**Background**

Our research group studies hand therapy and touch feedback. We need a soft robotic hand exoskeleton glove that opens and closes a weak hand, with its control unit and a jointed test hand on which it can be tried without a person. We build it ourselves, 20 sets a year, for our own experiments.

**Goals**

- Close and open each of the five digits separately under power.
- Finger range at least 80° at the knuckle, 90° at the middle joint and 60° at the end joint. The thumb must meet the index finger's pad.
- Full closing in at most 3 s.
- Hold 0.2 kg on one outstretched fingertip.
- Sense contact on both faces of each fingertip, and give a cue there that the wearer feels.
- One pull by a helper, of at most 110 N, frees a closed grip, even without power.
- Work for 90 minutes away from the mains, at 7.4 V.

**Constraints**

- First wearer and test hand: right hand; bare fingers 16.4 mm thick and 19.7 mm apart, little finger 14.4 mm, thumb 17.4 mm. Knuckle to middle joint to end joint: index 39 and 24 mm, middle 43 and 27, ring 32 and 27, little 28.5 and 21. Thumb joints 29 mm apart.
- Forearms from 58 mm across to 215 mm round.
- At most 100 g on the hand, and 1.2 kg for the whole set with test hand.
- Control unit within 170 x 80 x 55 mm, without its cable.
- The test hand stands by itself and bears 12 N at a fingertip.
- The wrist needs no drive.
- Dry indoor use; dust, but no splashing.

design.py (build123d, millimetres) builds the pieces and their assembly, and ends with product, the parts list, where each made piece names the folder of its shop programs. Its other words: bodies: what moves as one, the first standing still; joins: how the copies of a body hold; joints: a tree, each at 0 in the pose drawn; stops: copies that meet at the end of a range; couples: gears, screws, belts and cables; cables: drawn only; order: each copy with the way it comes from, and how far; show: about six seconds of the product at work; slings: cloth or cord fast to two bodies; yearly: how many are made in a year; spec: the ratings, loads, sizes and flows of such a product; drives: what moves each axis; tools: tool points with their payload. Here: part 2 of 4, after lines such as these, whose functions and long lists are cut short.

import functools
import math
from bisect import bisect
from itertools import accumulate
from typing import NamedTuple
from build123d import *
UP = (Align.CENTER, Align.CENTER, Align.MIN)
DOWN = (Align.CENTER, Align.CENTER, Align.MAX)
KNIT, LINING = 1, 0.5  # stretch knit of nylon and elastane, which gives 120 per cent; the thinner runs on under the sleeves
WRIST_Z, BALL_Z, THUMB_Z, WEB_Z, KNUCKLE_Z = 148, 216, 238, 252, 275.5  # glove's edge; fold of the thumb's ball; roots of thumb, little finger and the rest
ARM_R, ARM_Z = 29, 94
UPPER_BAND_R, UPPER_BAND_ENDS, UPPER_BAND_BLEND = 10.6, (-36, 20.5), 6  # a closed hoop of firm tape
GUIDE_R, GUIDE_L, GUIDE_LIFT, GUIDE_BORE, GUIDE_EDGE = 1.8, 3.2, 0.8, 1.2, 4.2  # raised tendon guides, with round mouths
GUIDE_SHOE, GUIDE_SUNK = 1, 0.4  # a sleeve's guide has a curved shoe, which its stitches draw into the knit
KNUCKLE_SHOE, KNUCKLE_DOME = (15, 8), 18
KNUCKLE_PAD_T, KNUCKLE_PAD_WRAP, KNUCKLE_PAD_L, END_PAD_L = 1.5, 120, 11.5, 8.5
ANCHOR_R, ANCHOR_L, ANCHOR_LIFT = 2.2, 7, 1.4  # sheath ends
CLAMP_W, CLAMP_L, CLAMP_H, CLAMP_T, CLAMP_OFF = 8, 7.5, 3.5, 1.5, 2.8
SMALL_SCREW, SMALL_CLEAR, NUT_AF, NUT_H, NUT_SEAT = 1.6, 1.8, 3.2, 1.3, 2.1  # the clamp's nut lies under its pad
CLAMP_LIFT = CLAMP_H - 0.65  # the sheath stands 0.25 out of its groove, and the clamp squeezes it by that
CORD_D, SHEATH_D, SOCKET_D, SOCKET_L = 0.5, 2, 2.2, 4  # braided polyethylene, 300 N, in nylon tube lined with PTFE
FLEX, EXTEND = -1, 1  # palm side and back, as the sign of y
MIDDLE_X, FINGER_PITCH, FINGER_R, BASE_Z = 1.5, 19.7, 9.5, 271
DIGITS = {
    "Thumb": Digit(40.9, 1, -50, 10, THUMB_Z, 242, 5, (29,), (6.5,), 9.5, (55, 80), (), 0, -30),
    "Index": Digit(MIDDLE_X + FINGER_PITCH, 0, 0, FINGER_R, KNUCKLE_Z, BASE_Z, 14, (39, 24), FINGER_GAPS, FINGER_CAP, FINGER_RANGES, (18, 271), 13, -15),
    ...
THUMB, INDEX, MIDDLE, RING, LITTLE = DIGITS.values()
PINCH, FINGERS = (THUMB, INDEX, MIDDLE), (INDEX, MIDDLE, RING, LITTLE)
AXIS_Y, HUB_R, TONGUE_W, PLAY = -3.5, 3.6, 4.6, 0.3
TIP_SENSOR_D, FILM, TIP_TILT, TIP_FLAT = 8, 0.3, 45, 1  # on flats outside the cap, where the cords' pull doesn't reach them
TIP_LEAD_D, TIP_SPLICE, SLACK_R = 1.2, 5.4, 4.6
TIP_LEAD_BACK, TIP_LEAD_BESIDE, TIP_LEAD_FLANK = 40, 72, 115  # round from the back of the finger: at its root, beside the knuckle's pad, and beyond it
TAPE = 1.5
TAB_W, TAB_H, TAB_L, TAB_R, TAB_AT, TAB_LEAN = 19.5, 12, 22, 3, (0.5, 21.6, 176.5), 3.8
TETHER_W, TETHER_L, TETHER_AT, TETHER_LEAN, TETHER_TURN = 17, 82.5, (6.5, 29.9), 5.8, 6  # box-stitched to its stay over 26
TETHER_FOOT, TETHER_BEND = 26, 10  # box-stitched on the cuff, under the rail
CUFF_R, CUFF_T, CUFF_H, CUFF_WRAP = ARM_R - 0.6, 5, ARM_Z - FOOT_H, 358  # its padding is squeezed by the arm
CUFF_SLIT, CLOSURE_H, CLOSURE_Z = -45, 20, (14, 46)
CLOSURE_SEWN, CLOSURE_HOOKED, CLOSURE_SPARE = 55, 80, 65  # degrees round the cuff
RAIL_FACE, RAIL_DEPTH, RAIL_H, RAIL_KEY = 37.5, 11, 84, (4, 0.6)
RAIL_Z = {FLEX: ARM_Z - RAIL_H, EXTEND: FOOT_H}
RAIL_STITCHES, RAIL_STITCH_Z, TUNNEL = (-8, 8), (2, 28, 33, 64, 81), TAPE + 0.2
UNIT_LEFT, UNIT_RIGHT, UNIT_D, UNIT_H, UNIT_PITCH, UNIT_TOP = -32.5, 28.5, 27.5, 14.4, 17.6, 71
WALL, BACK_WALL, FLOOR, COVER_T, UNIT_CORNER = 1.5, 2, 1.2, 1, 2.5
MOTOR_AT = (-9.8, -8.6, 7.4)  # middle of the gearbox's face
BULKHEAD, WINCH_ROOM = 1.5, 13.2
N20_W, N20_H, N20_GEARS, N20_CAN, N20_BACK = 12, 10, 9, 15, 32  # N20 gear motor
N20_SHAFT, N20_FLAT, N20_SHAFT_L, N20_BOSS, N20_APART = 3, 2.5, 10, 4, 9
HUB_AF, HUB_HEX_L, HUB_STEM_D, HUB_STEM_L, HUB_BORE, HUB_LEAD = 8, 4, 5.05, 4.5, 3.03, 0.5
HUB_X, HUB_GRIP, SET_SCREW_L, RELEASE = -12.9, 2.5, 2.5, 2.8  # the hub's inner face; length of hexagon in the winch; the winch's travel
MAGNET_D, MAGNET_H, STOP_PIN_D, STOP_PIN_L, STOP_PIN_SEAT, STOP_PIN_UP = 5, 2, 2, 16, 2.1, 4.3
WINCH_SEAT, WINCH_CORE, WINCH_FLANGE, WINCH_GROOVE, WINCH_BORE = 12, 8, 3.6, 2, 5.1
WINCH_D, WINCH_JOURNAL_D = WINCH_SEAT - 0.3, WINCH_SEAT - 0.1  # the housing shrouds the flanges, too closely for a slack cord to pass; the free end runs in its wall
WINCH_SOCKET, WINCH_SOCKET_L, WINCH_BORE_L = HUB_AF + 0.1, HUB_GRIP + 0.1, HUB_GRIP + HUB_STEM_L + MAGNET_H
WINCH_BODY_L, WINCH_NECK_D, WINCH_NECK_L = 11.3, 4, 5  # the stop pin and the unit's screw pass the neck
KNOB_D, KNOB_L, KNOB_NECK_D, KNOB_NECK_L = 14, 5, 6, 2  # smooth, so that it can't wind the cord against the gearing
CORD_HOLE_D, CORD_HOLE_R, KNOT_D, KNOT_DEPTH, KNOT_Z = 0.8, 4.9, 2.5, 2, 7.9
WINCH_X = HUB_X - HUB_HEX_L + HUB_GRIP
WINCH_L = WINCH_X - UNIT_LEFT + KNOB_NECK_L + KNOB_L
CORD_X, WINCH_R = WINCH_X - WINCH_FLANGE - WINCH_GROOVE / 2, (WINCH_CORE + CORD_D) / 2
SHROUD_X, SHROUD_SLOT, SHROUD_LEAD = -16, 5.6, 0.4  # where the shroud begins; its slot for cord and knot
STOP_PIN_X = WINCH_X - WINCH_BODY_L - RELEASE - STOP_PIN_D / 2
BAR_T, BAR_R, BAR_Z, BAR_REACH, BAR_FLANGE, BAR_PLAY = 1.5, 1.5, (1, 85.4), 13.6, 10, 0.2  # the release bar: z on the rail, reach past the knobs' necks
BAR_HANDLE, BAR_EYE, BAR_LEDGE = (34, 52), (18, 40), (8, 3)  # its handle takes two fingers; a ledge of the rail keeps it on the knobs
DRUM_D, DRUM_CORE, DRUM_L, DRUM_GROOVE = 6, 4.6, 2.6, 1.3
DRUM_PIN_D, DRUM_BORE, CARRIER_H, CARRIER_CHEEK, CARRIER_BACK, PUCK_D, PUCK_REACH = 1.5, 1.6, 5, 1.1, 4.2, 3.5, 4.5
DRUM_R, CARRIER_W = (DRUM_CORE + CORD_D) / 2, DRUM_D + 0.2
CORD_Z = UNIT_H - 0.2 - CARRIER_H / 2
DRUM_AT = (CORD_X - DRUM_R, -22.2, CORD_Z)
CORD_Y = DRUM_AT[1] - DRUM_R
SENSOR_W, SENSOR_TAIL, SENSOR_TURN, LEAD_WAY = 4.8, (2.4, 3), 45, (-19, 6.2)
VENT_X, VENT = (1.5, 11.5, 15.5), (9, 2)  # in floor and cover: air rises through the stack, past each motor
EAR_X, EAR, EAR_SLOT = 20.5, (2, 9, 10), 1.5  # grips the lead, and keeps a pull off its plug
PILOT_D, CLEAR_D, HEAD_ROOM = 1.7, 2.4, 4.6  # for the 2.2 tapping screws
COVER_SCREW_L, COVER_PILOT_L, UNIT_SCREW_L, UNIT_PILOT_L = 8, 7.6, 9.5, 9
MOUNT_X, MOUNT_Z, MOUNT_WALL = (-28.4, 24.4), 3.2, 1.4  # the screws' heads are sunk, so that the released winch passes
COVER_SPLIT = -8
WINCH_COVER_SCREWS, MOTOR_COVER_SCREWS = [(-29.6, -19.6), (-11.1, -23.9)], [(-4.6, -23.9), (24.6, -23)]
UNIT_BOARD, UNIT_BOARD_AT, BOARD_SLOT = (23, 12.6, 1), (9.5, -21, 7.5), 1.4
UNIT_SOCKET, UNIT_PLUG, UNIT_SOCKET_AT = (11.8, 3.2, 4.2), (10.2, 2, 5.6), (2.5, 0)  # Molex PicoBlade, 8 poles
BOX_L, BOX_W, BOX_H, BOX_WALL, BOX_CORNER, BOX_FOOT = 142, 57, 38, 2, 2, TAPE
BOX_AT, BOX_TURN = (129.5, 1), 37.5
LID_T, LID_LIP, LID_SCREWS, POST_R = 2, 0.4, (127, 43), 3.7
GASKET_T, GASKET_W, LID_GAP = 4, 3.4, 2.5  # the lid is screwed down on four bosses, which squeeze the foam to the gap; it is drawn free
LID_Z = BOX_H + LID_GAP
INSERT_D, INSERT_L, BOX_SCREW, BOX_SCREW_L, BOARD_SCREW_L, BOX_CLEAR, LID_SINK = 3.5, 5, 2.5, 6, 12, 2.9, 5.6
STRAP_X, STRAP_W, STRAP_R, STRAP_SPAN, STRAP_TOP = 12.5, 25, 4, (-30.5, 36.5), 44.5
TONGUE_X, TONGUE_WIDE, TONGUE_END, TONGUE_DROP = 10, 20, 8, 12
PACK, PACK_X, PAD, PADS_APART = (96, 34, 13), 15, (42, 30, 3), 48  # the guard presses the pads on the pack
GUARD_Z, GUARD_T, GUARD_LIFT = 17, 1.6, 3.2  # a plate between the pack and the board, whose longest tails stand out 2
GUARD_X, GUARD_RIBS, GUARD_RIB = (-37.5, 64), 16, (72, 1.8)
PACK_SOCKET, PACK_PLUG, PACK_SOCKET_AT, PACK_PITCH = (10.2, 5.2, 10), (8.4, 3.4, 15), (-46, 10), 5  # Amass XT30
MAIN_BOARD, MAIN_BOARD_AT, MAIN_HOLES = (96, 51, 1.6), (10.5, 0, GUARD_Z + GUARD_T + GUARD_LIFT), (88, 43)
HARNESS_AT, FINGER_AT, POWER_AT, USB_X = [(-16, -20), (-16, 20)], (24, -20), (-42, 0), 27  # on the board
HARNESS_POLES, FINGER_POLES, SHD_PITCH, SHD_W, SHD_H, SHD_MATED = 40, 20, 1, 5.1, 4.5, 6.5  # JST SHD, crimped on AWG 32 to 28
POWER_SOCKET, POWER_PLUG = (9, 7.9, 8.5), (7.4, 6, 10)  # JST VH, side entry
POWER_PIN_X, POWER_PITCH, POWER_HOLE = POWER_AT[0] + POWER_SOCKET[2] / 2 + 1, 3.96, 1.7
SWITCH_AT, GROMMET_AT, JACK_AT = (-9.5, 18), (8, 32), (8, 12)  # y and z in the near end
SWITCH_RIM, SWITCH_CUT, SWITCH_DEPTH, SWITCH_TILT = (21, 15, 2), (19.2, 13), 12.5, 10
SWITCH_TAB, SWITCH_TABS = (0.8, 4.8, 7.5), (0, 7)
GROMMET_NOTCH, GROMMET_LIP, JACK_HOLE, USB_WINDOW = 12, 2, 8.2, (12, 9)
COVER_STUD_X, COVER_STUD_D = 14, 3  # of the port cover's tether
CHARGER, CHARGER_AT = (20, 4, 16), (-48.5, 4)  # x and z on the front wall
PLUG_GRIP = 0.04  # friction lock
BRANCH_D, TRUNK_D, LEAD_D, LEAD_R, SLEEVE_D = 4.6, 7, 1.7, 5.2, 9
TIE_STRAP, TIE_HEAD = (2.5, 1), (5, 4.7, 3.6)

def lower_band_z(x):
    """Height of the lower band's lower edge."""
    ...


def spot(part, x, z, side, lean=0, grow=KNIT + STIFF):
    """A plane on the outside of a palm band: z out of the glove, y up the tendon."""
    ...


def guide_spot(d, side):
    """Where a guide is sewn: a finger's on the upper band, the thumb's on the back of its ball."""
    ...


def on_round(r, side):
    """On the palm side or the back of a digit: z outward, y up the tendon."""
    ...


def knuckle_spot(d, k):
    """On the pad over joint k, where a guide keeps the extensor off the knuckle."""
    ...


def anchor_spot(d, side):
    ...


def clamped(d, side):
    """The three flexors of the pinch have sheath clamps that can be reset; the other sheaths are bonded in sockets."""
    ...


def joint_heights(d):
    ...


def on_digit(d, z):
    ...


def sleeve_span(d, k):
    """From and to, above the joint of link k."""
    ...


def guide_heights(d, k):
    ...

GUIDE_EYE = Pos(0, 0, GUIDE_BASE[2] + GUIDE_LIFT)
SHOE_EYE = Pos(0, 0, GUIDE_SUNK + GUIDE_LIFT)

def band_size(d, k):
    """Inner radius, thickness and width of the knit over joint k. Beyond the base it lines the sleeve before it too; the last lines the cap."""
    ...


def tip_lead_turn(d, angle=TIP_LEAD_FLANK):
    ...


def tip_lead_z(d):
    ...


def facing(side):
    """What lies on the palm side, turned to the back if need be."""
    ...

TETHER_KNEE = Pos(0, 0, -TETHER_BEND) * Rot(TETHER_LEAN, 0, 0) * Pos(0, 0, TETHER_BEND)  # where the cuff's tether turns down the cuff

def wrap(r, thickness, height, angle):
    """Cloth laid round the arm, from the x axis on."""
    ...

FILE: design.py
# ================================================================ motor unit: x along the motor, the rail at y = 0, z up the arm
def make_rail():
    r, ledge_y = CUFF_R + CUFF_T, BAR_T + PLAY
    with BuildPart() as rail:
        with BuildSketch():
            with Locations((UNIT_LEFT, 0)):
                Rectangle(UNIT_RIGHT - UNIT_LEFT, RAIL_DEPTH, align=Align.MIN)
            fillet(vertices(), 1.5)
            with Locations((UNIT_LEFT, ledge_y)):
                RectangleRounded(2 * BAR_LEDGE[0], BAR_LEDGE[1], 0.5, align=(Align.CENTER, Align.MIN))
            with Locations((0, RAIL_FACE)):
                Circle(r, mode=Mode.SUBTRACT)
            Rectangle(RAIL_KEY[0], 2 * RAIL_KEY[1])
            with Locations(*[(x, 0) for x in RAIL_STITCHES]):
                Rectangle(2.4, 1.6, mode=Mode.SUBTRACT)  # the thread lies here, under the units
        extrude(amount=RAIL_H)
        with Locations(*[Location((x, 0, z + MOUNT_Z), (-90, 0, 0)) for x in MOUNT_X for z in unit_heights()]):
            Cylinder(PILOT_D / 2, UNIT_PILOT_L, align=UP, mode=Mode.SUBTRACT)
        with Locations(*[Location((x, 0, z), (-90, 0, 0)) for x in RAIL_STITCHES for z in RAIL_STITCH_Z]):
            Cylinder(1, RAIL_DEPTH, align=UP, mode=Mode.SUBTRACT)  # for the stitches
        with BuildSketch(Plane(Pos(0, RAIL_FACE) * Rot(0, 0, CUFF_SLIT - CLOSURE_SEWN - 1) * Rot(90, 0, 0))):  # pockets for the sewn ends of the cuff's straps
            with Locations(*[(0, z - RAIL_Z[FLEX]) for z in CLOSURE_Z]):
                high = CLOSURE_H + PLAY
                Polygon((r - 1, -PLAY), (r + TUNNEL, -PLAY), (r + TUNNEL, high), (r - 1, high + TUNNEL + 1), align=None)
        revolve(axis=Axis((0, RAIL_FACE, 0), (0, 0, 1)), revolution_arc=2 * CLOSURE_SEWN, mode=Mode.SUBTRACT)
        with Locations(unit_place(FLEX, 0).inverse() * cuff_tether_place(FLEX) * TETHER_KNEE * Pos(0, -TETHER_FOOT - PLAY, TUNNEL)):  # and for the tether's foot
            Box(TETHER_W + 2 * PLAY, 2 * TETHER_FOOT, CUFF_T, align=(Align.CENTER, Align.MIN, Align.MAX), mode=Mode.SUBTRACT)
    return rail.part


def unit_heights():
    """Above the rail's lower end, the thumb's unit first."""
    return [UNIT_TOP - k * UNIT_PITCH for k in range(len(DIGITS))]


def unit_outline(x0, x1):
    with BuildSketch() as outline:
        with Locations((UNIT_LEFT, -UNIT_D)):
            RectangleRounded(UNIT_RIGHT - UNIT_LEFT, UNIT_D, UNIT_CORNER, align=Align.MIN)
        with Locations(((x0 + x1) / 2, -UNIT_D / 2)):
            Rectangle(x1 - x0, 2 * UNIT_D, mode=Mode.INTERSECT)
        Rectangle(RAIL_KEY[0] + 2 * PLAY, 2 * (RAIL_KEY[1] + 0.2), mode=Mode.SUBTRACT)
    return outline.sketch


SENSOR_SEAT = Pos(DRUM_AT) * Rot(0, 0, SENSOR_TURN) * Pos(0, PUCK_REACH + FILM)  # y points into the seat
STOP_PIN = Location((STOP_PIN_X, 0, MOTOR_AT[2] + STOP_PIN_UP), (90, 0, 0))


def vents():
    with BuildSketch() as slots:
        with Locations(*[(x, MOTOR_AT[1]) for x in VENT_X]):
            SlotOverall(*VENT, rotation=90)
    return slots.sketch


def make_unit_housing():
    (mx, my, mz), (bx, by, _), end = MOTOR_AT, UNIT_BOARD_AT, UNIT_RIGHT - WALL
    back, front, board_end = -BACK_WALL, my - WINCH_ROOM / 2, UNIT_BOARD[0] / 2
    corner = (Align.MIN, Align.MAX)
    with BuildPart() as housing:
        extrude(unit_outline(UNIT_LEFT, UNIT_RIGHT), UNIT_H)
        with BuildSketch(Plane.XY.offset(FLOOR)):
            with Locations((SHROUD_X, back)):  # room of the hub and the motor's screws
                Rectangle(mx - BULKHEAD - SHROUD_X, WINCH_ROOM, align=corner)
            with Locations((mx, back)):  # motor room
                Rectangle(end - mx, WINCH_ROOM, align=corner)
            with Locations((bx, front)):  # bay of the board, with a slot at each end
                Rectangle(2 * (board_end - 1), UNIT_D - WALL + front, align=(Align.CENTER, Align.MAX))
            with Locations((bx, by - UNIT_BOARD[2] / 2)):
                Rectangle(2 * (board_end + PLAY), BOARD_SLOT)
        extrude(amount=UNIT_H, mode=Mode.SUBTRACT)
        with Locations((mx + N20_GEARS + N20_CAN / 2, my, FLOOR)):  # cradle under the motor
            Box(4, WINCH_ROOM, mz - N20_H / 2 - FLOOR - 0.2, align=UP)
        with BuildSketch(Plane.YZ.offset(mx)):  # seat of the gearbox: boss 4 and two M1.6, 9 apart
            with Locations((my, mz + UNIT_H / 2)):
                SlotCenterToCenter(UNIT_H, N20_BOSS + 0.2, rotation=90)
            with Locations((my - N20_APART / 2, mz), (my + N20_APART / 2, mz)):
                Circle(SMALL_CLEAR / 2)
        extrude(amount=-BULKHEAD, mode=Mode.SUBTRACT)
        with Locations(Location((UNIT_LEFT, my, mz), (0, 90, 0))):  # outer bearing and shroud of the winch
            Cylinder(WINCH_SEAT / 2, SHROUD_X - UNIT_LEFT, align=UP, mode=Mode.SUBTRACT)
            Cone(WINCH_SEAT / 2 + SHROUD_LEAD, WINCH_SEAT / 2, SHROUD_LEAD, align=UP, mode=Mode.SUBTRACT)
        with Locations(STOP_PIN):  # the rail shuts the pin in
            Cylinder(STOP_PIN_SEAT / 2, STOP_PIN_L + 0.1, align=UP, mode=Mode.SUBTRACT)
        extrude(vents(), FLOOR, mode=Mode.SUBTRACT)
        with BuildSketch(Plane.XY.offset(CORD_Z - CARRIER_H / 2 - 0.1)):  # the drum's carrier slides here, toward the sensor
            with Locations(Location(DRUM_AT[:2], SENSOR_TURN)):
                Circle(CARRIER_W / 2 + 0.2)
                Rectangle(CARRIER_W + 0.4, PUCK_REACH + FILM, align=(Align.CENTER, Align.MIN))
                with Locations((CARRIER_W / 2 + 0.4, 1.2)):
                    Circle(1.3)  # no knife edge beside the cord's way
            with Locations((CORD_X + WINCH_GROOVE / 2, my)):  # way of the cord, and the slot in the shroud
                run = DRUM_AT[1] - my
                Polygon((0, 0), (-SHROUD_SLOT, 0), (-SHROUD_SLOT, run / 3), (-WINCH_GROOVE, 2 * run / 3), (-WINCH_GROOVE, run), (0, run), align=None)
        extrude(amount=UNIT_H, mode=Mode.SUBTRACT)
        with Locations(SENSOR_SEAT * Pos(0, 0, -SENSOR_W / 2 - SENSOR_TAIL[1] - 1)):  # well for the sensor's tail
            Box(SENSOR_TAIL[0] + 0.8, 1.4, UNIT_H, align=(Align.CENTER, Align.MAX, Align.MIN), mode=Mode.SUBTRACT)
        with Locations((EAR_X, -UNIT_D, 0)):
            Box(*EAR, align=(Align.CENTER, Align.MAX, Align.MIN))
        with Locations((EAR_X, by - UNIT_BOARD[2] - 1.2 - UNIT_PLUG[2] - LEAD_R, UNIT_BOARD_AT[2] - LEAD_D / 2)):
            Box(EAR[0], EAR_SLOT, UNIT_H, align=UP, mode=Mode.SUBTRACT)
        with Locations(Location((SENSOR_SEAT.position.X + 0.6, *LEAD_WAY), (0, 90, 0))):
            Cylinder(1, bx - SENSOR_SEAT.position.X, align=UP, mode=Mode.SUBTRACT)
        with Locations(Location((UNIT_LEFT, CORD_Y, CORD_Z), (0, 90, 0))):  # socket of the sheath, way of the cord
            Cylinder(SOCKET_D / 2, SOCKET_L + 1, align=UP, mode=Mode.SUBTRACT)
            Cylinder(GUIDE_BORE / 2, DRUM_AT[0] - UNIT_LEFT, align=UP, mode=Mode.SUBTRACT)
        with Locations((bx + UNIT_SOCKET_AT[0], -UNIT_D, UNIT_BOARD_AT[2] - 2.5)):  # window for the plug
            Box(UNIT_SOCKET[0] + 1, 2 * WALL, UNIT_H, align=UP, mode=Mode.SUBTRACT)
        with Locations(*[Location((x, 0, MOUNT_Z), (90, 0, 0)) for x in MOUNT_X]):
            Cylinder(CLEAR_D / 2, MOUNT_WALL, align=UP, mode=Mode.SUBTRACT)
            with Locations((0, 0, MOUNT_WALL)):
                Cylinder(HEAD_ROOM / 2, UNIT_D, align=UP, mode=Mode.SUBTRACT)
        with Locations(*[(x, y, UNIT_H) for x, y in WINCH_COVER_SCREWS + MOTOR_COVER_SCREWS]):
            Cylinder(PILOT_D / 2, COVER_PILOT_L, align=DOWN, mode=Mode.SUBTRACT)
    return housing.part


def cover_outline(x0, x1, screws):
    outline = unit_outline(x0, x1)
    with BuildSketch() as cover:
        add(outline)
        with Locations(*screws):
            Circle(CLEAR_D / 2, mode=Mode.SUBTRACT)
    return cover.sketch


def make_winch_cover():
    with BuildPart() as cover:
        extrude(cover_outline(UNIT_LEFT, COVER_SPLIT - 0.1, WINCH_COVER_SCREWS), COVER_T)
    return cover.part


def make_motor_cover():
    with BuildPart() as cover:
        extrude(cover_outline(COVER_SPLIT + 0.1, UNIT_RIGHT, MOTOR_COVER_SCREWS), COVER_T)
        extrude(vents(), COVER_T, mode=Mode.SUBTRACT)
    return cover.part


def make_drive_hub():
    corner = HUB_AF / math.sqrt(3)
    with BuildPart() as hub:
        with BuildSketch(Plane.XZ):
            r, stem, end = HUB_BORE / 2, HUB_STEM_D / 2, HUB_HEX_L + HUB_STEM_L
            Polygon((r + 0.2, 0), (corner + 1, 0), (corner + 1, HUB_HEX_L - HUB_LEAD - 1), (corner - HUB_LEAD, HUB_HEX_L), (stem, HUB_HEX_L),
                    (stem, end - 0.2), (stem - 0.2, end), (r, end), (r, 0.2), align=None)
        revolve(axis=Axis.Z)
        with BuildSketch():
            RegularPolygon(corner, 6)
        extrude(amount=end, mode=Mode.INTERSECT)
        with Locations(Location((0, 0, HUB_HEX_L / 2), (-90, 0, 0))):
            Cylinder(1, HUB_AF, align=UP, mode=Mode.SUBTRACT)  # M2 set screw on the flat of the N20's shaft
    return hub.part


def make_winch():
    """From the hub outward: socket, groove for the cord, pocket for its knot, neck, journal, the release bar's neck, knob."""
    knob = WINCH_L - KNOB_L
    with BuildPart() as winch:
        Cylinder(WINCH_D / 2, WINCH_L, align=UP)
        with Locations((0, 0, WINCH_BODY_L)):
            Cylinder(WINCH_JOURNAL_D / 2, knob - WINCH_BODY_L, align=UP)
        with Locations((0, 0, WINCH_L)):
            Cylinder(KNOB_D / 2, KNOB_L, align=DOWN)
        chamfer(winch.faces().sort_by(Axis.Z)[0].edges() + winch.faces().sort_by(Axis.Z)[-1].edges(), 0.3)
        with BuildSketch(Plane.XZ):
            for d, z, width in ((WINCH_CORE, WINCH_FLANGE, WINCH_GROOVE), (WINCH_NECK_D, WINCH_BODY_L, WINCH_NECK_L), (KNOB_NECK_D, knob - KNOB_NECK_L, KNOB_NECK_L)):
                with Locations((d / 2, z)):
                    Rectangle(KNOB_D, width, align=Align.MIN)
            r = WINCH_BORE / 2
            Polygon((0, 0), (r, 0), (r, WINCH_BORE_L), (0, WINCH_BORE_L + r * math.tan(math.radians(31))), align=None)
        revolve(axis=Axis.Z, mode=Mode.SUBTRACT)
        with BuildSketch():
            RegularPolygon(WINCH_SOCKET / 2, 6, major_radius=False)
        extrude(amount=WINCH_SOCKET_L, mode=Mode.SUBTRACT)
        with Locations((0, CORD_HOLE_R)):
            Cylinder(CORD_HOLE_D / 2, KNOT_Z, align=UP, mode=Mode.SUBTRACT)
        with Locations(Location((0, WINCH_D / 2, KNOT_Z), (90, 0, 0))):
            Cylinder(KNOT_D / 2, KNOT_DEPTH, align=UP, mode=Mode.SUBTRACT)
    return winch.part


def bar_comb():
    """The release bar's leg behind the knobs, with a slot for each neck: x as the unit's y, y up the rail."""
    with BuildSketch() as comb:
        with Locations((-BAR_REACH, BAR_Z[0])):
            Rectangle(BAR_REACH - BAR_R, BAR_Z[1] - BAR_Z[0], align=Align.MIN)
        with Locations(*[(MOTOR_AT[1] - BAR_REACH / 2, z + MOTOR_AT[2]) for z in unit_heights()]):
            SlotCenterToCenter(BAR_REACH, KNOB_NECK_D + 2 * BAR_PLAY, mode=Mode.SUBTRACT)
        fillet(vertices().group_by(Axis.X)[0], 1)
    return comb.sketch


def bar_handle():
    """Its other leg, on the rail's ledge: x outward from the bend, y up the rail."""
    with BuildSketch() as handle:
        with Locations((0, sum(BAR_Z) / 2)):
            Rectangle(BAR_FLANGE, BAR_Z[1] - BAR_Z[0], align=(Align.MIN, Align.CENTER))
            Rectangle(*BAR_HANDLE, align=(Align.MIN, Align.CENTER))
            fillet(vertices().filter_by(lambda v: v.X > 1), 5)
            with Locations(((BAR_FLANGE + BAR_HANDLE[0]) / 2 - 3, 0)):
                RectangleRounded(*BAR_EYE, 6, mode=Mode.SUBTRACT)
    return handle.sketch


BAR_X = UNIT_LEFT - (KNOB_NECK_L - BAR_T) / 2  # its face toward the housings
BAR_TRAVEL = RELEASE + UNIT_LEFT - BAR_X


def make_release_bar():
    inner = BAR_X - BAR_T - BAR_R
    with BuildPart() as bar:
        extrude(Plane.YZ.offset(BAR_X) * bar_comb(), BAR_T, dir=(-1, 0, 0))
        extrude(Plane((inner, 0, 0), (-1, 0, 0), (0, 1, 0)) * bar_handle(), BAR_T, dir=(0, 1, 0))
        with Locations((inner, -BAR_R, BAR_Z[0])):
            add(wrap(BAR_R, BAR_T, BAR_Z[1] - BAR_Z[0], 90))
    return bar.part


def make_drum():
    with BuildPart() as drum:
        Cylinder(DRUM_D / 2, DRUM_L)
        chamfer(drum.edges().filter_by(GeomType.CIRCLE), 0.2)
        Cylinder(DRUM_D, DRUM_GROOVE, mode=Mode.SUBTRACT)
        Cylinder(DRUM_CORE / 2, DRUM_L)
        Cylinder(DRUM_BORE / 2, DRUM_L, mode=Mode.SUBTRACT)
    return drum.part


def make_drum_carrier():
    """A fork for the drum's pin; the flat puck on its back is all that touches the tension sensor."""
    gap = CARRIER_H - 2 * CARRIER_CHEEK
    with BuildPart() as carrier:
        with BuildSketch():
            Circle(CARRIER_W / 2)
            Rectangle(CARRIER_W, CARRIER_BACK, align=(Align.CENTER, Align.MIN))
        extrude(amount=CARRIER_H / 2, both=True)
        Box(2 * CARRIER_W, DRUM_D + 0.4, gap, mode=Mode.SUBTRACT)
        Cylinder(DRUM_BORE / 2, CARRIER_H, mode=Mode.SUBTRACT)
        with BuildSketch(Plane.XZ.offset(-CARRIER_BACK)):
            Circle(PUCK_D / 2)
        extrude(amount=CARRIER_BACK - PUCK_REACH)
    return carrier.part


def make_tension_sensor():
    with BuildPart() as sensor:
        Box(SENSOR_W, FILM, SENSOR_W, align=(Align.CENTER, Align.MAX, Align.CENTER))
        Box(SENSOR_TAIL[0], FILM, SENSOR_W / 2 + SENSOR_TAIL[1], align=(Align.CENTER, Align.MAX, Align.MAX))
    return sensor.part


def make_unit_board():
    with BuildPart() as board:
        Box(*UNIT_BOARD, align=UP)
    return board.part


def make_gear_motor():
    end = -N20_GEARS - N20_CAN
    with BuildPart() as motor:
        Box(N20_W, N20_H, 1.5, align=DOWN)
        with Locations((0, 0, 1 - N20_GEARS)):
            Box(N20_W, N20_H, 1, align=DOWN)
        with Locations((N20_W / 2 - 1.1, 1.1 - N20_H / 2, -0.5), (1.1 - N20_W / 2, N20_H / 2 - 1.1, -0.5)):
            Cylinder(1, N20_GEARS - 1, align=DOWN)  # posts between the plates
        with Locations((-1.8, -1.8, 0.8 - N20_GEARS)):
            Cylinder(2.9, 3.2, align=UP)  # a middle gear
        Cylinder(N20_BOSS / 2, 0.8, align=UP)
        Cylinder(N20_SHAFT / 2 + 0.03, 4, mode=Mode.SUBTRACT)
        with GridLocations(N20_APART, 1, 2, 1):
            Cylinder(0.8, 4, mode=Mode.SUBTRACT)
        with BuildSketch(Plane.XY.offset(-N20_GEARS)):
            Circle(N20_W / 2)
            Rectangle(N20_W + 1, N20_H, mode=Mode.INTERSECT)
        extrude(amount=-N20_CAN)
        with Locations((0, 0, end)):
            Cylinder(2.5, 1, align=DOWN)  # rear bearing
        with Locations((-4, 0, end), (4, 0, end)):
            Box(0.4, 1.8, 3, align=DOWN)  # terminals
        with Locations((0, 0, end - 2)):  # encoder: board with two Hall sensors, magnet on the rear shaft
            Box(N20_W, N20_H, 1, align=DOWN)
            Cylinder(0.5, 4, align=DOWN)
        with Locations((0, 0, -N20_BACK)):
            Cylinder(3.8, 3, align=UP)
    return motor.part


def make_motor_shaft():
    with BuildPart() as shaft:
        with Locations((0, 0, -4.5)):
            Cylinder(N20_SHAFT / 2, N20_SHAFT_L + 4.5, align=UP)
        with Locations((0, N20_FLAT - N20_SHAFT / 2, 1)):
            Box(N20_SHAFT, N20_SHAFT, N20_SHAFT_L, align=(Align.CENTER, Align.MIN, Align.MIN), mode=Mode.SUBTRACT)
        with BuildSketch(Plane.XY.offset(-4.5)):
            Circle(3.3)
            with PolarLocations(3.5, 22):
                Rectangle(0.9, 0.5)  # teeth of the last gear
        extrude(amount=2.8)
    return shaft.part


def socket(size, plug):
    """A shrouded board socket with a key way; it stands on z = 0."""
    with BuildPart() as shroud:
        Box(*size, align=UP)
        with Locations((0, 0, 1.2)):
            Box(plug[0], plug[1], size[2], align=UP, mode=Mode.SUBTRACT)
            with Locations((0, plug[1] / 2)):
                Box(2, 0.6, size[2], align=UP, mode=Mode.SUBTRACT)
    return shroud.part


def plug(size):
    with BuildPart() as body:
        Box(size[0] + PLUG_GRIP, *size[1:], align=UP)
        chamfer(body.faces().sort_by(Axis.Z)[0].edges(), 0.3)
        with Locations((0, size[1] / 2, 0.5)):
            Box(2, 0.6, size[2] - 0.5, align=UP)
    return body.part


def shd_plug(poles):
    return poles // 2 * SHD_PITCH + 0.6, SHD_W - 1.8, SHD_MATED - 1.2


def shd_socket(poles):
    return socket((poles // 2 * SHD_PITCH + 2.4, SHD_W, SHD_H), shd_plug(poles))


# ================================================================ control box: x along it, z = 0 under its floor
def lid_screws():
    return [(x * LID_SCREWS[0] / 2, y * LID_SCREWS[1] / 2) for x in (-1, 1) for y in (-1, 1)]


def board_screws():
    return [(MAIN_BOARD_AT[0] + x * MAIN_HOLES[0] / 2, y * MAIN_HOLES[1] / 2) for x in (-1, 1) for y in (-1, 1)]


def near_end(y, z):
    """On the box's near end, z outward."""
    return Location(Plane((-BOX_L / 2, y, z), (0, 0, 1), (-1, 0, 0)))


USB_PORT = Location((MAIN_BOARD_AT[0] + USB_X, BOX_W / 2, MAIN_BOARD_AT[2] + MAIN_BOARD[2] + 1.3), (-90, 0, 0))  # z outward


def notch(width):
    """A U about the harness, open to the box's rim, which lies toward x."""
    with BuildSketch() as outline:
        Circle(width / 2)
        Rectangle(width, width, align=(Align.MIN, Align.CENTER))
        split(bisect_by=Plane.YZ.offset(BOX_H - GROMMET_AT[1]), keep=Keep.BOTTOM)
    return outline.sketch


def rim_outline():
    with BuildSketch() as rim:
        RectangleRounded(BOX_L, BOX_W, BOX_CORNER)
        with BuildSketch(mode=Mode.SUBTRACT):
            Rectangle(BOX_L - 2 * BOX_WALL, BOX_W - 2 * BOX_WALL)
            with Locations(*[(x + math.copysign(POST_R, x), y + math.copysign(POST_R, y)) for x, y in lid_screws()]):
                RectangleRounded(4 * POST_R, 4 * POST_R, POST_R, mode=Mode.SUBTRACT)
    return rim.sketch


def make_box():
    with BuildPart() as box:
        with BuildSketch():
            RectangleRounded(BOX_L, BOX_W, BOX_CORNER)
        extrude(amount=BOX_WALL)
        extrude(rim_outline(), BOX_H)
        chamfer(box.faces().sort_by(Axis.Z)[0].edges(), 0.4)
        with Locations(*[(x, y + math.copysign(0.9, y)) for x, y in board_screws()]):
            Box(2 * POST_R - 0.6, 2 * POST_R + 1, GUARD_Z, align=UP)
        with Locations(*[(PACK_X + way * (PACK[0] / 2 + 1.3), 0) for way in (-1, 1)]):  # stops for the battery
            Box(1.8, PACK[1] / 2, BOX_WALL + 5, align=UP)
        with Locations(*[(PACK_SOCKET_AT[0] + way * (PACK_SOCKET[0] / 2 + 1.1), PACK_SOCKET_AT[1] - PACK_SOCKET[2] / 2) for way in (-1, 1)]):  # cradle of its socket
            Box(1.8, PACK_SOCKET[2], BOX_WALL + 5, align=UP)
        with Locations(*[(x, y, BOX_H) for x, y in lid_screws()]):
            Cylinder(INSERT_D, LID_GAP, align=UP)
        with Locations(*[(x, y, LID_Z) for x, y in lid_screws()], *[(x, y, GUARD_Z) for x, y in board_screws()]):
            Cylinder(INSERT_D / 2, INSERT_L + 2, align=DOWN, mode=Mode.SUBTRACT)
        with Locations(near_end(*SWITCH_AT)):
            Box(*SWITCH_CUT, 2 * BOX_WALL, mode=Mode.SUBTRACT)
        with Locations(near_end(*JACK_AT)):
            Cylinder(JACK_HOLE / 2, 2 * BOX_WALL, mode=Mode.SUBTRACT)
        extrude(near_end(*GROMMET_AT) * notch(GROMMET_NOTCH), -BOX_WALL, mode=Mode.SUBTRACT)  # the harness lifts out with its plugs on
        with BuildSketch(Plane(USB_PORT)):  # passes the body of a USB Micro-B plug
            RectangleRounded(*USB_WINDOW, 2)
            with Locations((COVER_STUD_X, 0)):
                Circle(COVER_STUD_D / 2)
        extrude(amount=-BOX_WALL, mode=Mode.SUBTRACT)
    return box.part


def make_lid_gasket():
    with BuildPart() as gasket:
        with BuildSketch():
            RectangleRounded(BOX_L + LID_LIP, BOX_W + LID_LIP, BOX_CORNER + LID_LIP / 2)
            RectangleRounded(BOX_L + LID_LIP - 2 * GASKET_W, BOX_W + LID_LIP - 2 * GASKET_W, 3, mode=Mode.SUBTRACT)
        extrude(amount=GASKET_T)
    return gasket.part


def make_lid():
    with BuildPart() as lid:
        with BuildSketch():
            RectangleRounded(BOX_L + 2 * LID_LIP, BOX_W + 2 * LID_LIP, BOX_CORNER + LID_LIP)
        extrude(amount=LID_T)
        with Locations(*[(x, y, LID_T) for x, y in lid_screws()]):
            CounterSinkHole(BOX_CLEAR / 2, LID_SINK / 2, counter_sink_angle=90)
    return lid.part


def strap_loop(grow):
    """The strap's section round the box, grown outward from its inside."""
    with BuildSketch(Plane.YZ) as loop:
        with Locations((sum(STRAP_SPAN) / 2, STRAP_TOP / 2)):
            RectangleRounded(STRAP_SPAN[1] - STRAP_SPAN[0] + 2 * grow, STRAP_TOP + 2 * grow, STRAP_R + grow)
    return loop.sketch


def make_strap():
    with BuildPart() as strap:
        extrude(strap_loop(TAPE), STRAP_W / 2, both=True)
        extrude(strap_loop(0), STRAP_W / 2, both=True, mode=Mode.SUBTRACT)
    return strap.part


def make_strap_tongue():
    with BuildPart() as tongue:
        extrude(strap_loop(2 * TAPE), TONGUE_WIDE / 2, both=True)
        extrude(strap_loop(TAPE), TONGUE_WIDE / 2, both=True, mode=Mode.SUBTRACT)
        with BuildSketch(Plane.XY.offset(STRAP_TOP - TONGUE_DROP)):
            with Locations((0, TONGUE_END - BOX_W / 2)):
                SlotOverall(BOX_W, TONGUE_WIDE, rotation=90)
        extrude(amount=STRAP_TOP, mode=Mode.INTERSECT)
    return tongue.part


def make_controller_board():
    with BuildPart() as board:
        Box(*MAIN_BOARD, align=UP)
        with GridLocations(*MAIN_HOLES, 2, 2):
            Hole(BOX_CLEAR / 2)
        with Locations((POWER_PIN_X, -POWER_PITCH / 2), (POWER_PIN_X, POWER_PITCH / 2)):
            Hole(POWER_HOLE / 2)
    return board.part


def make_battery():
    with BuildPart() as pack:
        Box(*PACK, align=UP)
        fillet(pack.edges().filter_by(Axis.X), 2)
    return pack.part

def make_battery_guard():
    """Lies on the box's posts, under the board's screws; its ribs bear on the board clear of all tails."""
    (left, right), board_end = GUARD_X, MAIN_BOARD_AT[0] + MAIN_BOARD[0] / 2
    with BuildPart() as guard:
        with BuildSketch():
            with Locations((left, 0)):
                RectangleRounded(board_end - left, MAIN_BOARD[1], 2, align=(Align.MIN, Align.CENTER))
                RectangleRounded(right - left, PACK[1], 2, align=(Align.MIN, Align.CENTER))
        extrude(amount=GUARD_T)
        with BuildSketch():
            with Locations(*board_screws()):
                Circle(POST_R - 0.6)
            with Locations((PACK_X, 0)):
                with GridLocations(1, GUARD_RIBS, 1, 2):
                    SlotOverall(*GUARD_RIB)
        extrude(amount=GUARD_T + GUARD_LIFT)
        with Locations(*board_screws()):
            Hole(BOX_CLEAR / 2)
    return guard.part


def make_battery_pad():
    with BuildPart() as pad:
        with BuildSketch():
            RectangleRounded(*PAD[:2], 2)
        extrude(amount=PAD[2])
    return pad.part


# ================================================================ standard parts
def pan_screw(d, length, head_d, head_h, point):
    with BuildPart() as screw:
        Cylinder(head_d / 2, head_h, align=UP)
        fillet(screw.edges().sort_by(Axis.Z)[-1], 0.5 * head_h)
        with BuildSketch(Plane.XZ):
            Polygon((0, 0), (d / 2, 0), (d / 2, point - length), (max(d / 2 - point / 2, 0.2), -length), (0, -length), align=None)
        revolve(axis=Axis.Z)
        with Locations((0, 0, head_h)):
            for turn in (0, 90):
                Box(head_d / 2, d / 4, 0.6 * head_h, rotation=(0, 0, turn), align=DOWN, mode=Mode.SUBTRACT)
    return screw.part


def make_lid_screw():
    r = BOX_SCREW / 2
    with BuildPart() as screw:
        with BuildSketch(Plane.XZ):
            Polygon((0, 0), (0, -BOX_SCREW_L), (r - 0.25, -BOX_SCREW_L), (r, 0.25 - BOX_SCREW_L), (r, r - LID_SINK / 2), (LID_SINK / 2, 0), align=None)
        revolve(axis=Axis.Z)
        with BuildSketch():
            RegularPolygon(0.75, 6, major_radius=False)
        extrude(amount=-1.1, mode=Mode.SUBTRACT)
    return screw.part


def tube(d, bore, length, edge, align=DOWN):
    with BuildPart() as piece:
        Cylinder(d / 2, length, align=align)
        if edge:
            chamfer(piece.edges().filter_by(GeomType.CIRCLE), edge)
        if bore:
            Hole(bore / 2)
    return piece.part


def make_set_screw():
    with BuildPart() as screw:
        Cylinder(1, SET_SCREW_L, align=DOWN)
        chamfer(screw.edges().sort_by(Axis.Z)[0], 0.24)
        with BuildSketch():
            RegularPolygon(0.45, 6, major_radius=False)
        extrude(amount=-1, mode=Mode.SUBTRACT)
    return screw.part


def make_foot():
    with BuildPart() as foot:
        Cone(4.2, 5, BOX_FOOT, align=DOWN)
    return foot.part


def make_jack():
    with BuildPart() as jack:
        Cylinder(5, 2, align=UP)
        Cylinder(4, 8, align=DOWN)
        Cylinder(3.25, 13, align=DOWN)
        with Locations((0, 0, 2)):
            Cylinder(2.85, 9, align=DOWN, mode=Mode.SUBTRACT)
        Cylinder(1, 8, align=DOWN)
    return jack.part


def hex_nut(d, across_flats, height):
    with BuildPart() as nut:
        with BuildSketch():
            RegularPolygon(across_flats / 2, 6, major_radius=False)
            Circle(d / 2, mode=Mode.SUBTRACT)
        extrude(amount=height)
    return nut.part


def make_grommet():
    with BuildPart() as grommet:
        for z in (0, -BOX_WALL - GROMMET_LIP):
            extrude(Pos(0, 0, z) * notch(GROMMET_NOTCH + 2 * GROMMET_LIP), GROMMET_LIP)
        extrude(notch(GROMMET_NOTCH), -BOX_WALL)
        Hole(TRUNK_D / 2)
    return grommet.part


def make_port_cover():
    with BuildPart() as cover:
        with BuildSketch():
            RectangleRounded(USB_WINDOW[0] + 2 * PLAY, USB_WINDOW[1] + 2 * PLAY, 2 + PLAY)
            with Locations((COVER_STUD_X, 0)):
                Circle(COVER_STUD_D / 2 + PLAY)
        extrude(amount=-BOX_WALL)
        chamfer(cover.edges().group_by(Axis.Z)[0], 0.5)
        with BuildSketch():
            RectangleRounded(USB_WINDOW[0] + 3, USB_WINDOW[1] + 3, 3.5)
            SlotCenterPoint((COVER_STUD_X / 2, 0), (COVER_STUD_X, 0), COVER_STUD_D + 2)  # tether
        extrude(amount=1.2)
        with BuildSketch(Plane.YZ.offset(-USB_WINDOW[0] / 2)):  # pull tab
            RectangleRounded(USB_WINDOW[1] - 2, 6, 2, align=(Align.CENTER, Align.MIN))
        extrude(amount=1.5)
    return cover.part


def make_charger():
    length, depth, height = CHARGER
    with BuildPart() as module:
        Box(length, 1.2, height, align=(Align.CENTER, Align.MIN, Align.MIN))
        with Locations((0, 0, height / 2)):
            Box(6.5, depth, 6.5, align=(Align.CENTER, Align.MIN, Align.CENTER))  # coil
    return module.part


def make_switch():
    (length, width, rim), (cut_l, cut_w) = SWITCH_RIM, SWITCH_CUT
    with BuildPart() as housing:
        Box(length, width, rim, align=UP)
        fillet(housing.edges().filter_by(Axis.Z), 1)
        chamfer(housing.faces().sort_by(Axis.Z)[-1].edges(), 0.5)
        Box(cut_l - 0.3, cut_w - 0.3, SWITCH_DEPTH, align=DOWN)
        with BuildSketch(Plane.XZ):  # snap wedges
            end = cut_l / 2 - 0.2
            Polygon((end, -0.8), (end + 0.75, -2.9), (end, -SWITCH_DEPTH * 0.65), align=None)
            mirror(about=Plane.YZ)
        extrude(amount=cut_w * 0.22, both=True)
        with Locations((0, 0, -2.5 - length / 10)):  # well for the rocker
            Box(cut_l - 2.3, cut_w - 1.7, length, align=UP, mode=Mode.SUBTRACT)
        with Locations(Location((0, 0, rim / 2), (90, 0, 0))):
            Cylinder(0.65, cut_w - 0.8, mode=Mode.SUBTRACT)
        with Locations(*[(x, 0, -SWITCH_DEPTH) for x in SWITCH_TABS]):
            Box(*SWITCH_TAB, align=DOWN)
            with Locations(Location((0, 0, -0.6 * SWITCH_TAB[2]), (0, 90, 0))):
                Cylinder(SWITCH_TAB[1] / 7, 2, mode=Mode.SUBTRACT)
    return housing.part


def make_rocker():
    r, slope, top = SWITCH_CUT[0] / 2 - 1.3, math.tan(math.radians(SWITCH_TILT)), SWITCH_RIM[2] / 2 + 0.3
    with BuildPart() as level:
        with BuildSketch(Plane.XZ):
            Circle(r)
            Polygon((0, top), (r, top + r * slope), (r, -2), (-r, -2), (-r, top + r * slope), align=None, mode=Mode.INTERSECT)
        extrude(amount=SWITCH_CUT[1] / 2 - 1, both=True)
        Cylinder(0.6, SWITCH_CUT[1] - 0.9, rotation=(90, 0, 0))
        with BuildSketch(Plane(Location((0.55 * r, 0, top + 0.55 * r * slope), (0, -SWITCH_TILT, 0)))):
            Rectangle(r * 0.4, 0.6)  # on
        extrude(amount=-0.2, mode=Mode.SUBTRACT)
        with BuildSketch(Plane(Location((-0.55 * r, 0, top + 0.55 * r * slope), (0, SWITCH_TILT, 0)))):
            Circle(r * 0.2)  # off
            Circle(r * 0.2 - 0.5, mode=Mode.SUBTRACT)
        extrude(amount=-0.2, mode=Mode.SUBTRACT)
    with BuildPart() as rocker:
        with Locations(Location((0, 0, SWITCH_RIM[2] / 2), (0, -SWITCH_TILT, 0))):
            add(level.part)
    return rocker.part


def cable_tie(bundle):
    r, (width, thick), (head_l, head_w, head_h) = bundle / 2, TIE_STRAP, TIE_HEAD
    with BuildPart() as tie:
        with Locations((-r - thick / 2, 0, -r - head_h / 2)):
            Box(head_l, head_w, head_h)
            fillet(tie.edges().filter_by(Axis.Z), head_l / 5)
            fillet(tie.faces().sort_by(Axis.Z)[0].edges(), thick / 3)
            Box(thick * 2, width + 0.6, head_h, mode=Mode.SUBTRACT)  # the slot for the tail
            Box(thick, width, head_h)  # the tail, cut flush
        with BuildSketch(Plane.XZ):
            Circle(r + thick)
            with Locations((-(r + thick) / 2, -(r + thick) / 2)):
                Rectangle(r + thick, r + thick)
            Circle(r, mode=Mode.SUBTRACT)
            with Locations((-r / 2, -r / 2)):
                Rectangle(r, r, mode=Mode.SUBTRACT)
        extrude(amount=width / 2, both=True)
    return tie.part


# ================================================================ places
SIDES = {"flexor": FLEX, "extensor": EXTEND}
LINK_NAMES = {1: ("first", "tip"), 2: ("first", "second", "tip")}
JOINT_NAMES = {1: ("MCP", "IP"), 2: ("MCP", "PIP", "DIP")}
LINKS = [(name.lower(), d, k) for name, d in DIGITS.items() for k in range(len(d.ranges))]
UNITS = [(name.lower(), d, role, side, z) for role, side in SIDES.items() for (name, d), z in zip(DIGITS.items(), unit_heights())]
BOX = Pos(*BOX_AT, BOX_FOOT) * Rot(0, 0, BOX_TURN)
BOARD = BOX * Pos(MAIN_BOARD_AT) * Pos(0, 0, MAIN_BOARD[2])
SWITCH_PLACE = BOX * near_end(*SWITCH_AT)
MOTOR = Location(Plane(MOTOR_AT, (0, -1, 0), (-1, 0, 0)))
HUB, WINCH = (MOTOR * Pos(0, 0, MOTOR_AT[0] - x) for x in (HUB_X, WINCH_X))
CARRIER = Pos(DRUM_AT) * Rot(0, 0, SENSOR_TURN)
UNIT_PCB = Pos(UNIT_BOARD_AT) * Rot(90, 0, 0)
UNIT_JACK = UNIT_PCB * Pos(*UNIT_SOCKET_AT, UNIT_BOARD[2])
POWER_JACK = BOARD * Location(Plane((POWER_AT[0] + POWER_SOCKET[2] / 2, POWER_AT[1], POWER_SOCKET[1] / 2), (0, -1, 0), (-1, 0, 0)))
PACK_JACK = BOX * Location((*PACK_SOCKET_AT, BOX_WALL + PACK_SOCKET[1] / 2), (90, 0, 0))
MOUTH = BOX * near_end(*GROMMET_AT)
CHARGER_PLACE = BOX * Pos(CHARGER_AT[0], BOX_WALL - BOX_W / 2, CHARGER_AT[1])


def unit_place(side, z):
    return facing(side) * Pos(0, -RAIL_FACE, RAIL_Z[side] + z)


UNIT_PLACES = [unit_place(side, z) for *_, side, z in UNITS]


def bone_place(d, k):
    return on_digit(d, joint_heights(d)[k])


def sleeve_place(d, k):
    return bone_place(d, k) * Pos(0, 0, sleeve_span(d, k)[0])


def band_place(d, k):
    return sleeve_place(d, k) * Pos(0, 0, -band_size(d, k)[2])


def cap_place(d):
    return sleeve_place(d, len(d.links))


def sleeve_guide_places(d, k, side):
    return [sleeve_place(d, k) * Pos(0, 0, z) * on_round(d.r - GUIDE_SUNK, side) for z in guide_heights(d, k)]


def pad_place(d, k, length):
    return bone_place(d, k) * Pos(0, d.r - FINGER_R, -length / 2) * Rot(0, 0, 90 - KNUCKLE_PAD_WRAP / 2)


def tab_place(side):
    return facing(side) * Pos(TAB_AT[0], -TAB_AT[1], TAB_AT[2]) * Rot(-TAB_LEAN, 0, 0)


def tether_place(side):
    return facing(side) * Pos(TETHER_AT[0], -TETHER_AT[1], ARM_Z) * Rot(0, 0, TETHER_TURN) * Rot(90 - TETHER_LEAN, 0, 0)


def cuff_tether_place(side):
    return tether_place(side) * Pos(0, 0, TAPE)


def at(place, *point):
    return (place * Pos(*point)).position


def way(place, *direction):
    return at(place, *direction) - place.position


def link_name(name, d, k):
    return f"{name} {LINK_NAMES[len(d.links)][k]}" if k >= 0 else "thumb root" if d is THUMB else "frame"


def joint_name(name, d, k):
    return f"{name} {JOINT_NAMES[len(d.links)][k]}"


# ================================================================ cords, sheaths and leads
Z = Vector(0, 0, 1)
# The white sleeves carry the sheaths of thumb, index and middle finger; those of the other two lie beside them
SLEEVE_WAY = {
    FLEX: [(3.8, -25.8, 210), (2.3, -26.1, 199), (0.3, -27.6, 177), (-4.6, -32.2, 160), (-5, -36, 143), (-0.5, -41.5, 125), (4.8, -47, 110)],
    EXTEND: [(0, 25, 210), (-0.5, 26.1, 199), (-1, 27.6, 177), (-9, 32.5, 162), (-21, 35.5, 151), (-31, 38, 140)],
}
SIDE_WAY = {
    FLEX: [(-5, -24.3, 200), (-5.2, -25.4, 177), (-1.5, -26.8, 164), (5, -29.5, 148), (10, -32.5, 127), (9, -37, 110)],
    EXTEND: [(-6, 23.8, 200), (-6.2, 25.2, 177), (-5.5, 27.5, 162), (-5, 29.7, 146), (-4, 32, 125), (-2, 36, 109)],
}
THUMB_SHEATH_WAY, THUMB_SHEATH_R = (24, 198, 1.5), 7  # x, z and height over the glove; its bend into the sleeve
BACK_LOOPS = [((-41, 44, 117), (-34, 45, 100), -18), ((-39, 44, 120), (-32, 46, 103), -16), ((-32, 42, 130), (-21, 45, 117), 2)]  # slack of the red sheaths
TIP_LEAD_WAY = [(5, 23.4, 201), (5, 25.3, 177), (1, 27.3, 163), (-10, 30.5, 144), (-21, 30, 124), (-26, 29, 106), (-36, 25, 96)]
TRUNK = [(-47, -1, 99), (-63, -5, 97), (-74, -5, 88), (-80, -6, 77), (-86, -22, 42), (-76, -62, 12), (-38, -98, 5), (8, -99, 7), (38, -70, 21)]
BRANCH = {
    FLEX: [(31, -74, 80), (27, -70, 97), (14, -62, 103), (-2, -55, 104), (-16, -46, 105), (-32, -33, 109), (-39, -17, 106)],
    EXTEND: [(-33, 75, 56), (-37, 69, 80), (-38, 52, 84), (-39, 35, 88), (-40, 18, 93)],
}
BRANCH_TIES = [(FLEX, BRANCH[FLEX][5]), (EXTEND, BRANCH[EXTEND][2])]
TRUNK_TIES = [TRUNK[3], at(MOUTH, 0, 0, -BOX_WALL - GROMMET_LIP - 2.6)]  # the second keeps a pull off the plugs
TWIST, TWIST_STEP = 40, 9
LEAD_COLOURS = ["black", "white", "#2f7d5c", "white", "#b9c4c0"]
SHEATH_COLOURS = {FLEX: ["#d9304f", "#e8557a", "#4a4650", "black", "black"], EXTEND: ["#e0405a", "#e0405a", "#e0405a", "black", "black"]}


def stations(curve, step):
    count = max(round(curve.length / step), 1)
    return [(curve @ (k / count), curve % (k / count)) for k in range(count + 1)]


def strand(curve, radius, phase, step, pitch=0):
    """One strand of a bundle that follows the curve; with a pitch it is twisted."""
    out, side, spots, rate = [], Vector(1, 0.1, 0), stations(curve, step), pitch and 2 * math.pi / pitch
    for k, (point, ahead) in enumerate(spots):
        side = (side - ahead * side.dot(ahead)).normalized()
        turn = math.radians(phase) + rate * curve.length * k / (len(spots) - 1)
        off = side * math.cos(turn) + ahead.cross(side) * math.sin(turn)
        out.append((point + off * radius, (ahead + ahead.cross(off) * radius * rate).normalized()))
    return out


def between(start, points, end):
    """Points with their directions, on the way from one point and direction to another."""
    line = [start[0], *map(Vector, points), end[0]]
    return [(b, (b - a).normalized() * (c - b).length ** 0.5 + (c - b).normalized() * (b - a).length ** 0.5) for a, b, c in zip(line, line[1:], line[2:])]


def bend(end, start_way, end_way, radius):
    """Points on the arc that turns from one direction into another and ends at the given point."""
    normal, angle = start_way.cross(end_way).normalized(), start_way.get_angle(end_way)
    centre = end + normal.cross(end_way) * radius
    ways = [end_way.rotate(Axis((0, 0, 0), normal), -angle * share) for share in (1, 0.5, 0)]
    return [(centre - normal.cross(ahead) * radius, ahead) for ahead in ways]


def cable(d, finish, *runs):
    """runs: a body and its points, each with a direction."""
    through = [[body, [round(v, 2) for v in p], [round(v, 3) for v in t.normalized()]] for body, points in runs for p, t in points]
    return {"d": d, "finish": finish, "through": through}


def through_guide(place, length):
    return [(at(place, 0, y, 0), way(place, 0, -1, 0)) for y in (length / 2, -length / 2)]


def on_glove(x, z, side, lift):
    return spot("hand", x, z, side).offset(lift).origin


def anchor_line(d, side):
    return Location(anchor_spot(d, side).offset(CLAMP_LIFT if clamped(d, side) else ANCHOR_LIFT))


def sheath_way(d, side, z):
    """From the lower band down the wrist, over the bank of units and round into the unit's socket."""
    k, unit, anchor = list(DIGITS.values()).index(d), unit_place(side, z), anchor_line(d, side)
    start = [(at(anchor, 0, y, 0), way(anchor, 0, -1, 0)) for y in (0.9, -CLAMP_L / 2 - 0.3)]
    end = [(at(unit, UNIT_LEFT + x, CORD_Y, CORD_Z), way(unit, 1, 0, 0)) for x in (-0.5, SOCKET_L + 0.9)]
    wrist = strand(Spline(*SLEEVE_WAY[side]), 2.2, 110 * side * -k - 30, 16) if k < 3 else strand(Spline(*SIDE_WAY[side]), 1, 180 * k + 60, 16)
    palm = []
    if d is THUMB and side == EXTEND:  # over the wrist tab's edge and down into the sleeve
        (x, h, lift), (entry, ahead) = THUMB_SHEATH_WAY, wrist[1]
        palm, wrist = [on_glove(x, h, side, lift)], bend(entry, Vector(-1, 0, 0), ahead, THUMB_SHEATH_R) + wrist[2:]
    top, lane, out = RAIL_Z[side] + UNIT_TOP + UNIT_H + 5, 49 + 2.1 * k, WINCH_L - WINCH_X + RELEASE + 3
    if side == FLEX:
        lane, out, (last, ahead) = 48 + 2.1 * (k - 5 * (k > 2)), out + 1.2 * k, wrist[-1]
        turn = bend(Vector(), ahead, Vector(-1, 0, -0.1).normalized(), 3 * SHEATH_D)
        wrist, bank = wrist + [(last + point - turn[0][0], t) for point, t in turn[1:]], [(-13, -lane, top)]
    else:
        bank = [*BACK_LOOPS[k][:2], (BACK_LOOPS[k][2], lane, top + k)] if d in PINCH else []
    mouth, inward = end[0]
    if k > 1:
        bank += [(side * 31, side * lane, top + 1), (side * out, side * (lane + 3), top - 11)]
        end = bend(mouth, -Z, inward, out - abs(mouth.X)) + end[1:]
    else:  # a half circle to the two upper units
        edge = Vector(mouth.X, side * lane, top)
        down, r = (mouth - edge).normalized(), (mouth - edge).length / 2
        end = bend((edge + mouth) / 2 - inward * r, -inward, down, r) + bend(mouth, down, inward, r)[1:] + end[1:]
    return [*start, *between(start[-1], palm, wrist[0]), *wrist, *between(wrist[-1], bank, end[0]), *end]


def tendon(name, d, role, side, z):
    """Tied round the last guide, through all guides and its sheath, a quarter round the drum, on to the winch."""
    runs, unit = [], unit_place(side, z)
    for k in reversed(range(len(d.ranges))):
        heights = guide_heights(d, k)
        runs.append((link_name(name, d, k), [(at(sleeve_place(d, k), 0, side * (d.r + GUIDE_LIFT), h), -Z) for h in (heights[-1] + GUIDE_L / 2, heights[0] - GUIDE_L / 2)]))
        if k and side == EXTEND:
            runs.append((link_name(name, d, k - 1), through_guide(knuckle_spot(d, k) * SHOE_EYE, KNUCKLE_SHOE[1])))
    palm = through_guide(anchor_line(d, side), CLAMP_L + 0.5)[:1]
    if side == EXTEND:
        runs.append((link_name(name, d, -1), through_guide(Location(guide_spot(d, side)) * (SHOE_EYE if d is THUMB else GUIDE_EYE), GUIDE_L)))
    if side == FLEX or d is THUMB:  # taut from the last closed guide to its sheath
        a, b = runs[-1][1][-1][0], palm[0][0]
        palm = [(a + (b - a) * 0.85, b - a), *palm]
        runs[-1][1][-1] = (a, b - a)
    if side == FLEX and d is THUMB:  # it passes over the ball
        runs.append(("thumb root", [(a + (b - a) * 0.25, b - a)]))
    drum = [(at(unit, DRUM_AT[0], CORD_Y, CORD_Z), way(unit, 1, 0, 0)), (at(unit, CORD_X, DRUM_AT[1], CORD_Z), way(unit, 0, 1, 0.08))]
    winch = [(at(unit, CORD_X, MOTOR_AT[1], MOTOR_AT[2] + WINCH_R), way(unit, 0, 1, 0))]
    return cable(CORD_D, "#c9c9c9 plastic", *runs, ("frame", palm + sheath_way(d, side, z)[1:] + drum), (f"{name} {role} winch", winch))


def trunk():
    return Spline(*TRUNK, *[at(MOUTH, 0, 0, z) for z in (14, 3, -8)])


def branch(side):
    return Spline(*BRANCH[side], TRUNK[0])


def into_plug(start, xy, x, lane):
    """From the grommet over the board, and down into a plug."""
    top = Vector(MAIN_BOARD_AT) + Vector(xy[0] + x, xy[1], MAIN_BOARD[2] + SHD_MATED)
    turn = bend(at(BOX, *top), way(BOX, 1, math.copysign(0.8, xy[1]), 0).normalized(), -Z, LEAD_R)
    over = [at(BOX, -46, (GROMMET_AT[0] + lane) / 2 + xy[1] / 8, 35)]
    return between(start, over + [at(BOX, top.X - 17, lane + xy[1] / 4, 37.5)] * (top.X > -18), turn[0]) + turn


def unit_lead(d, side, z):
    """Eight cores of 0.5 (AWG 30 for the motor, AWG 32 for the rest) from the unit's plug, through its ear, twisted with its neighbours' into the harness."""
    k, unit = list(DIGITS.values()).index(d), unit_place(side, z)
    twisted = strand(branch(side), (BRANCH_D - LEAD_D) / 2, 72 * k + 18 * side, TWIST_STEP, TWIST)[:-1]
    twisted += strand(trunk(), (TRUNK_D - LEAD_D) / 2, 72 * k + 18 * side, TWIST_STEP, TWIST)[1:]
    mouth = at(unit * UNIT_JACK, 0, 0, 1.2 + UNIT_PLUG[2])
    out, along = way(unit, 0, -1, 0), way(unit, 1, 0, 0)
    aside = mouth + (along + out) * LEAD_R
    past_ear = aside + along * (EAR_X + EAR[0] / 2 - UNIT_JACK.position.X - LEAD_R + (LEAD_D + 0.1) * k)
    start = [(mouth, out), *bend(aside, out, along, LEAD_R)[1:], *bend(past_ear + (along + Z) * LEAD_R, along, Z, LEAD_R)]
    twisted = [s for n, s in enumerate(twisted) if n > 4 or s[0].Z > mouth.Z + 14]
    end = into_plug(twisted[-1], HARNESS_AT[side == EXTEND], 4 * (k - 2), 4 - 1.8 * k)
    return cable(LEAD_D, f"{LEAD_COLOURS[k]} plastic", ("frame", start + twisted + end))


def slack(x, z, turn, spare):
    """A hairpin on the back of the hand, which pays out its spare length as the digit bends."""
    r = SLACK_R
    far = r + spare / 2 - (math.pi - 2) * r
    corners = [(0, 0, 0), (r, r, 90), (far, r, 90), (far + r, 2 * r, 0), (far, 3 * r, -90), (r, 3 * r, -90), (0, 4 * r, 0)]
    spots = [spot("hand" if z - down < WEB_Z else "knuckles", x + turn * side, z - down, EXTEND, turn * lean) for side, down, lean in corners]
    return [(place.offset(0.6).origin, -place.y_dir) for place in spots]


def tip_lead(name, d):
    """Four cores from the fingertip, in loops of thread: down a finger's flank, where bending doesn't stretch them, then down the back."""
    k, out = list(DIGITS.values()).index(d), d.r + TIP_LEAD_D / 2 + 0.2
    tip, z = cap_place(d) * tip_lead_turn(d), tip_lead_z(d)
    exit_way = (TIP_SPLICE, z, (1, 0)), (d.r - 1, z, (1, -0.15)), (d.r + 1.8, z - 4.3, (0, -1)), (out, 0, (0, -1))
    runs = [(link_name(name, d, len(d.links)), [(at(tip, 0, y, h), way(tip, 0, *t)) for y, h, t in exit_way])]
    for j in reversed(range(len(d.links))):
        start, end = sleeve_span(d, j)
        turns = (TIP_LEAD_FLANK, TIP_LEAD_FLANK) if j else (TIP_LEAD_BESIDE, TIP_LEAD_BACK)
        points = [(at(sleeve_place(d, j) * tip_lead_turn(d, turn), 0, out, h), -Z) for turn, h in zip(turns, (end - start, 0))]
        if not j:
            over_band = at(bone_place(d, 1) * tip_lead_turn(d, TIP_LEAD_BESIDE), 0, out - 0.3, 0)
            points = between(runs[-1][1][-1], [over_band], points[0]) + points
        runs.append((link_name(name, d, j), points))
    if d is THUMB:  # it leaves the ball close to the saddle's axis, but needs more slack than a finger's
        runs.append(("thumb root", [(on_glove(x, h, EXTEND, 0.6), Vector(-0.3, 0, -1)) for x, h in ((35, 236.5), (34, 227))]))
        back, hairpin, onward = [on_glove(27, 224, EXTEND, 1.2)], slack(19, 222, -1, 28), (14, 197)
    else:
        x = d.anchor_x - 6
        back = [(runs[-1][1][-1][0].X, UPPER_BAND_R + KNIT + TIP_LEAD_D, d.guide_at[1] + 4.5)]
        hairpin, onward = slack(x, d.guide_at[1] - 9, 1, 21), (x + d.lean / 10, lower_band_z(x) - 2)
    wrist = strand(Spline(*TIP_LEAD_WAY), 1.1, 72 * k, 14)[d is THUMB:]
    twisted = strand(branch(EXTEND), (BRANCH_D + TIP_LEAD_D) / 2, 72 * k, TWIST_STEP, TWIST)[-3:-1]
    twisted += strand(trunk(), (TRUNK_D - TIP_LEAD_D) / 2 - LEAD_D, 72 * k, TWIST_STEP, TWIST)[1:]
    route = between(runs[-1][1][-1], back, hairpin[0]) + hairpin + between(hairpin[-1], [on_glove(*onward, EXTEND, 1)], wrist[0]) + wrist + twisted
    return cable(TIP_LEAD_D, "black plastic", *runs, ("frame", route + into_plug(twisted[-1], FINGER_AT, 2 * (k - 2), 6 - 1.3 * k)))
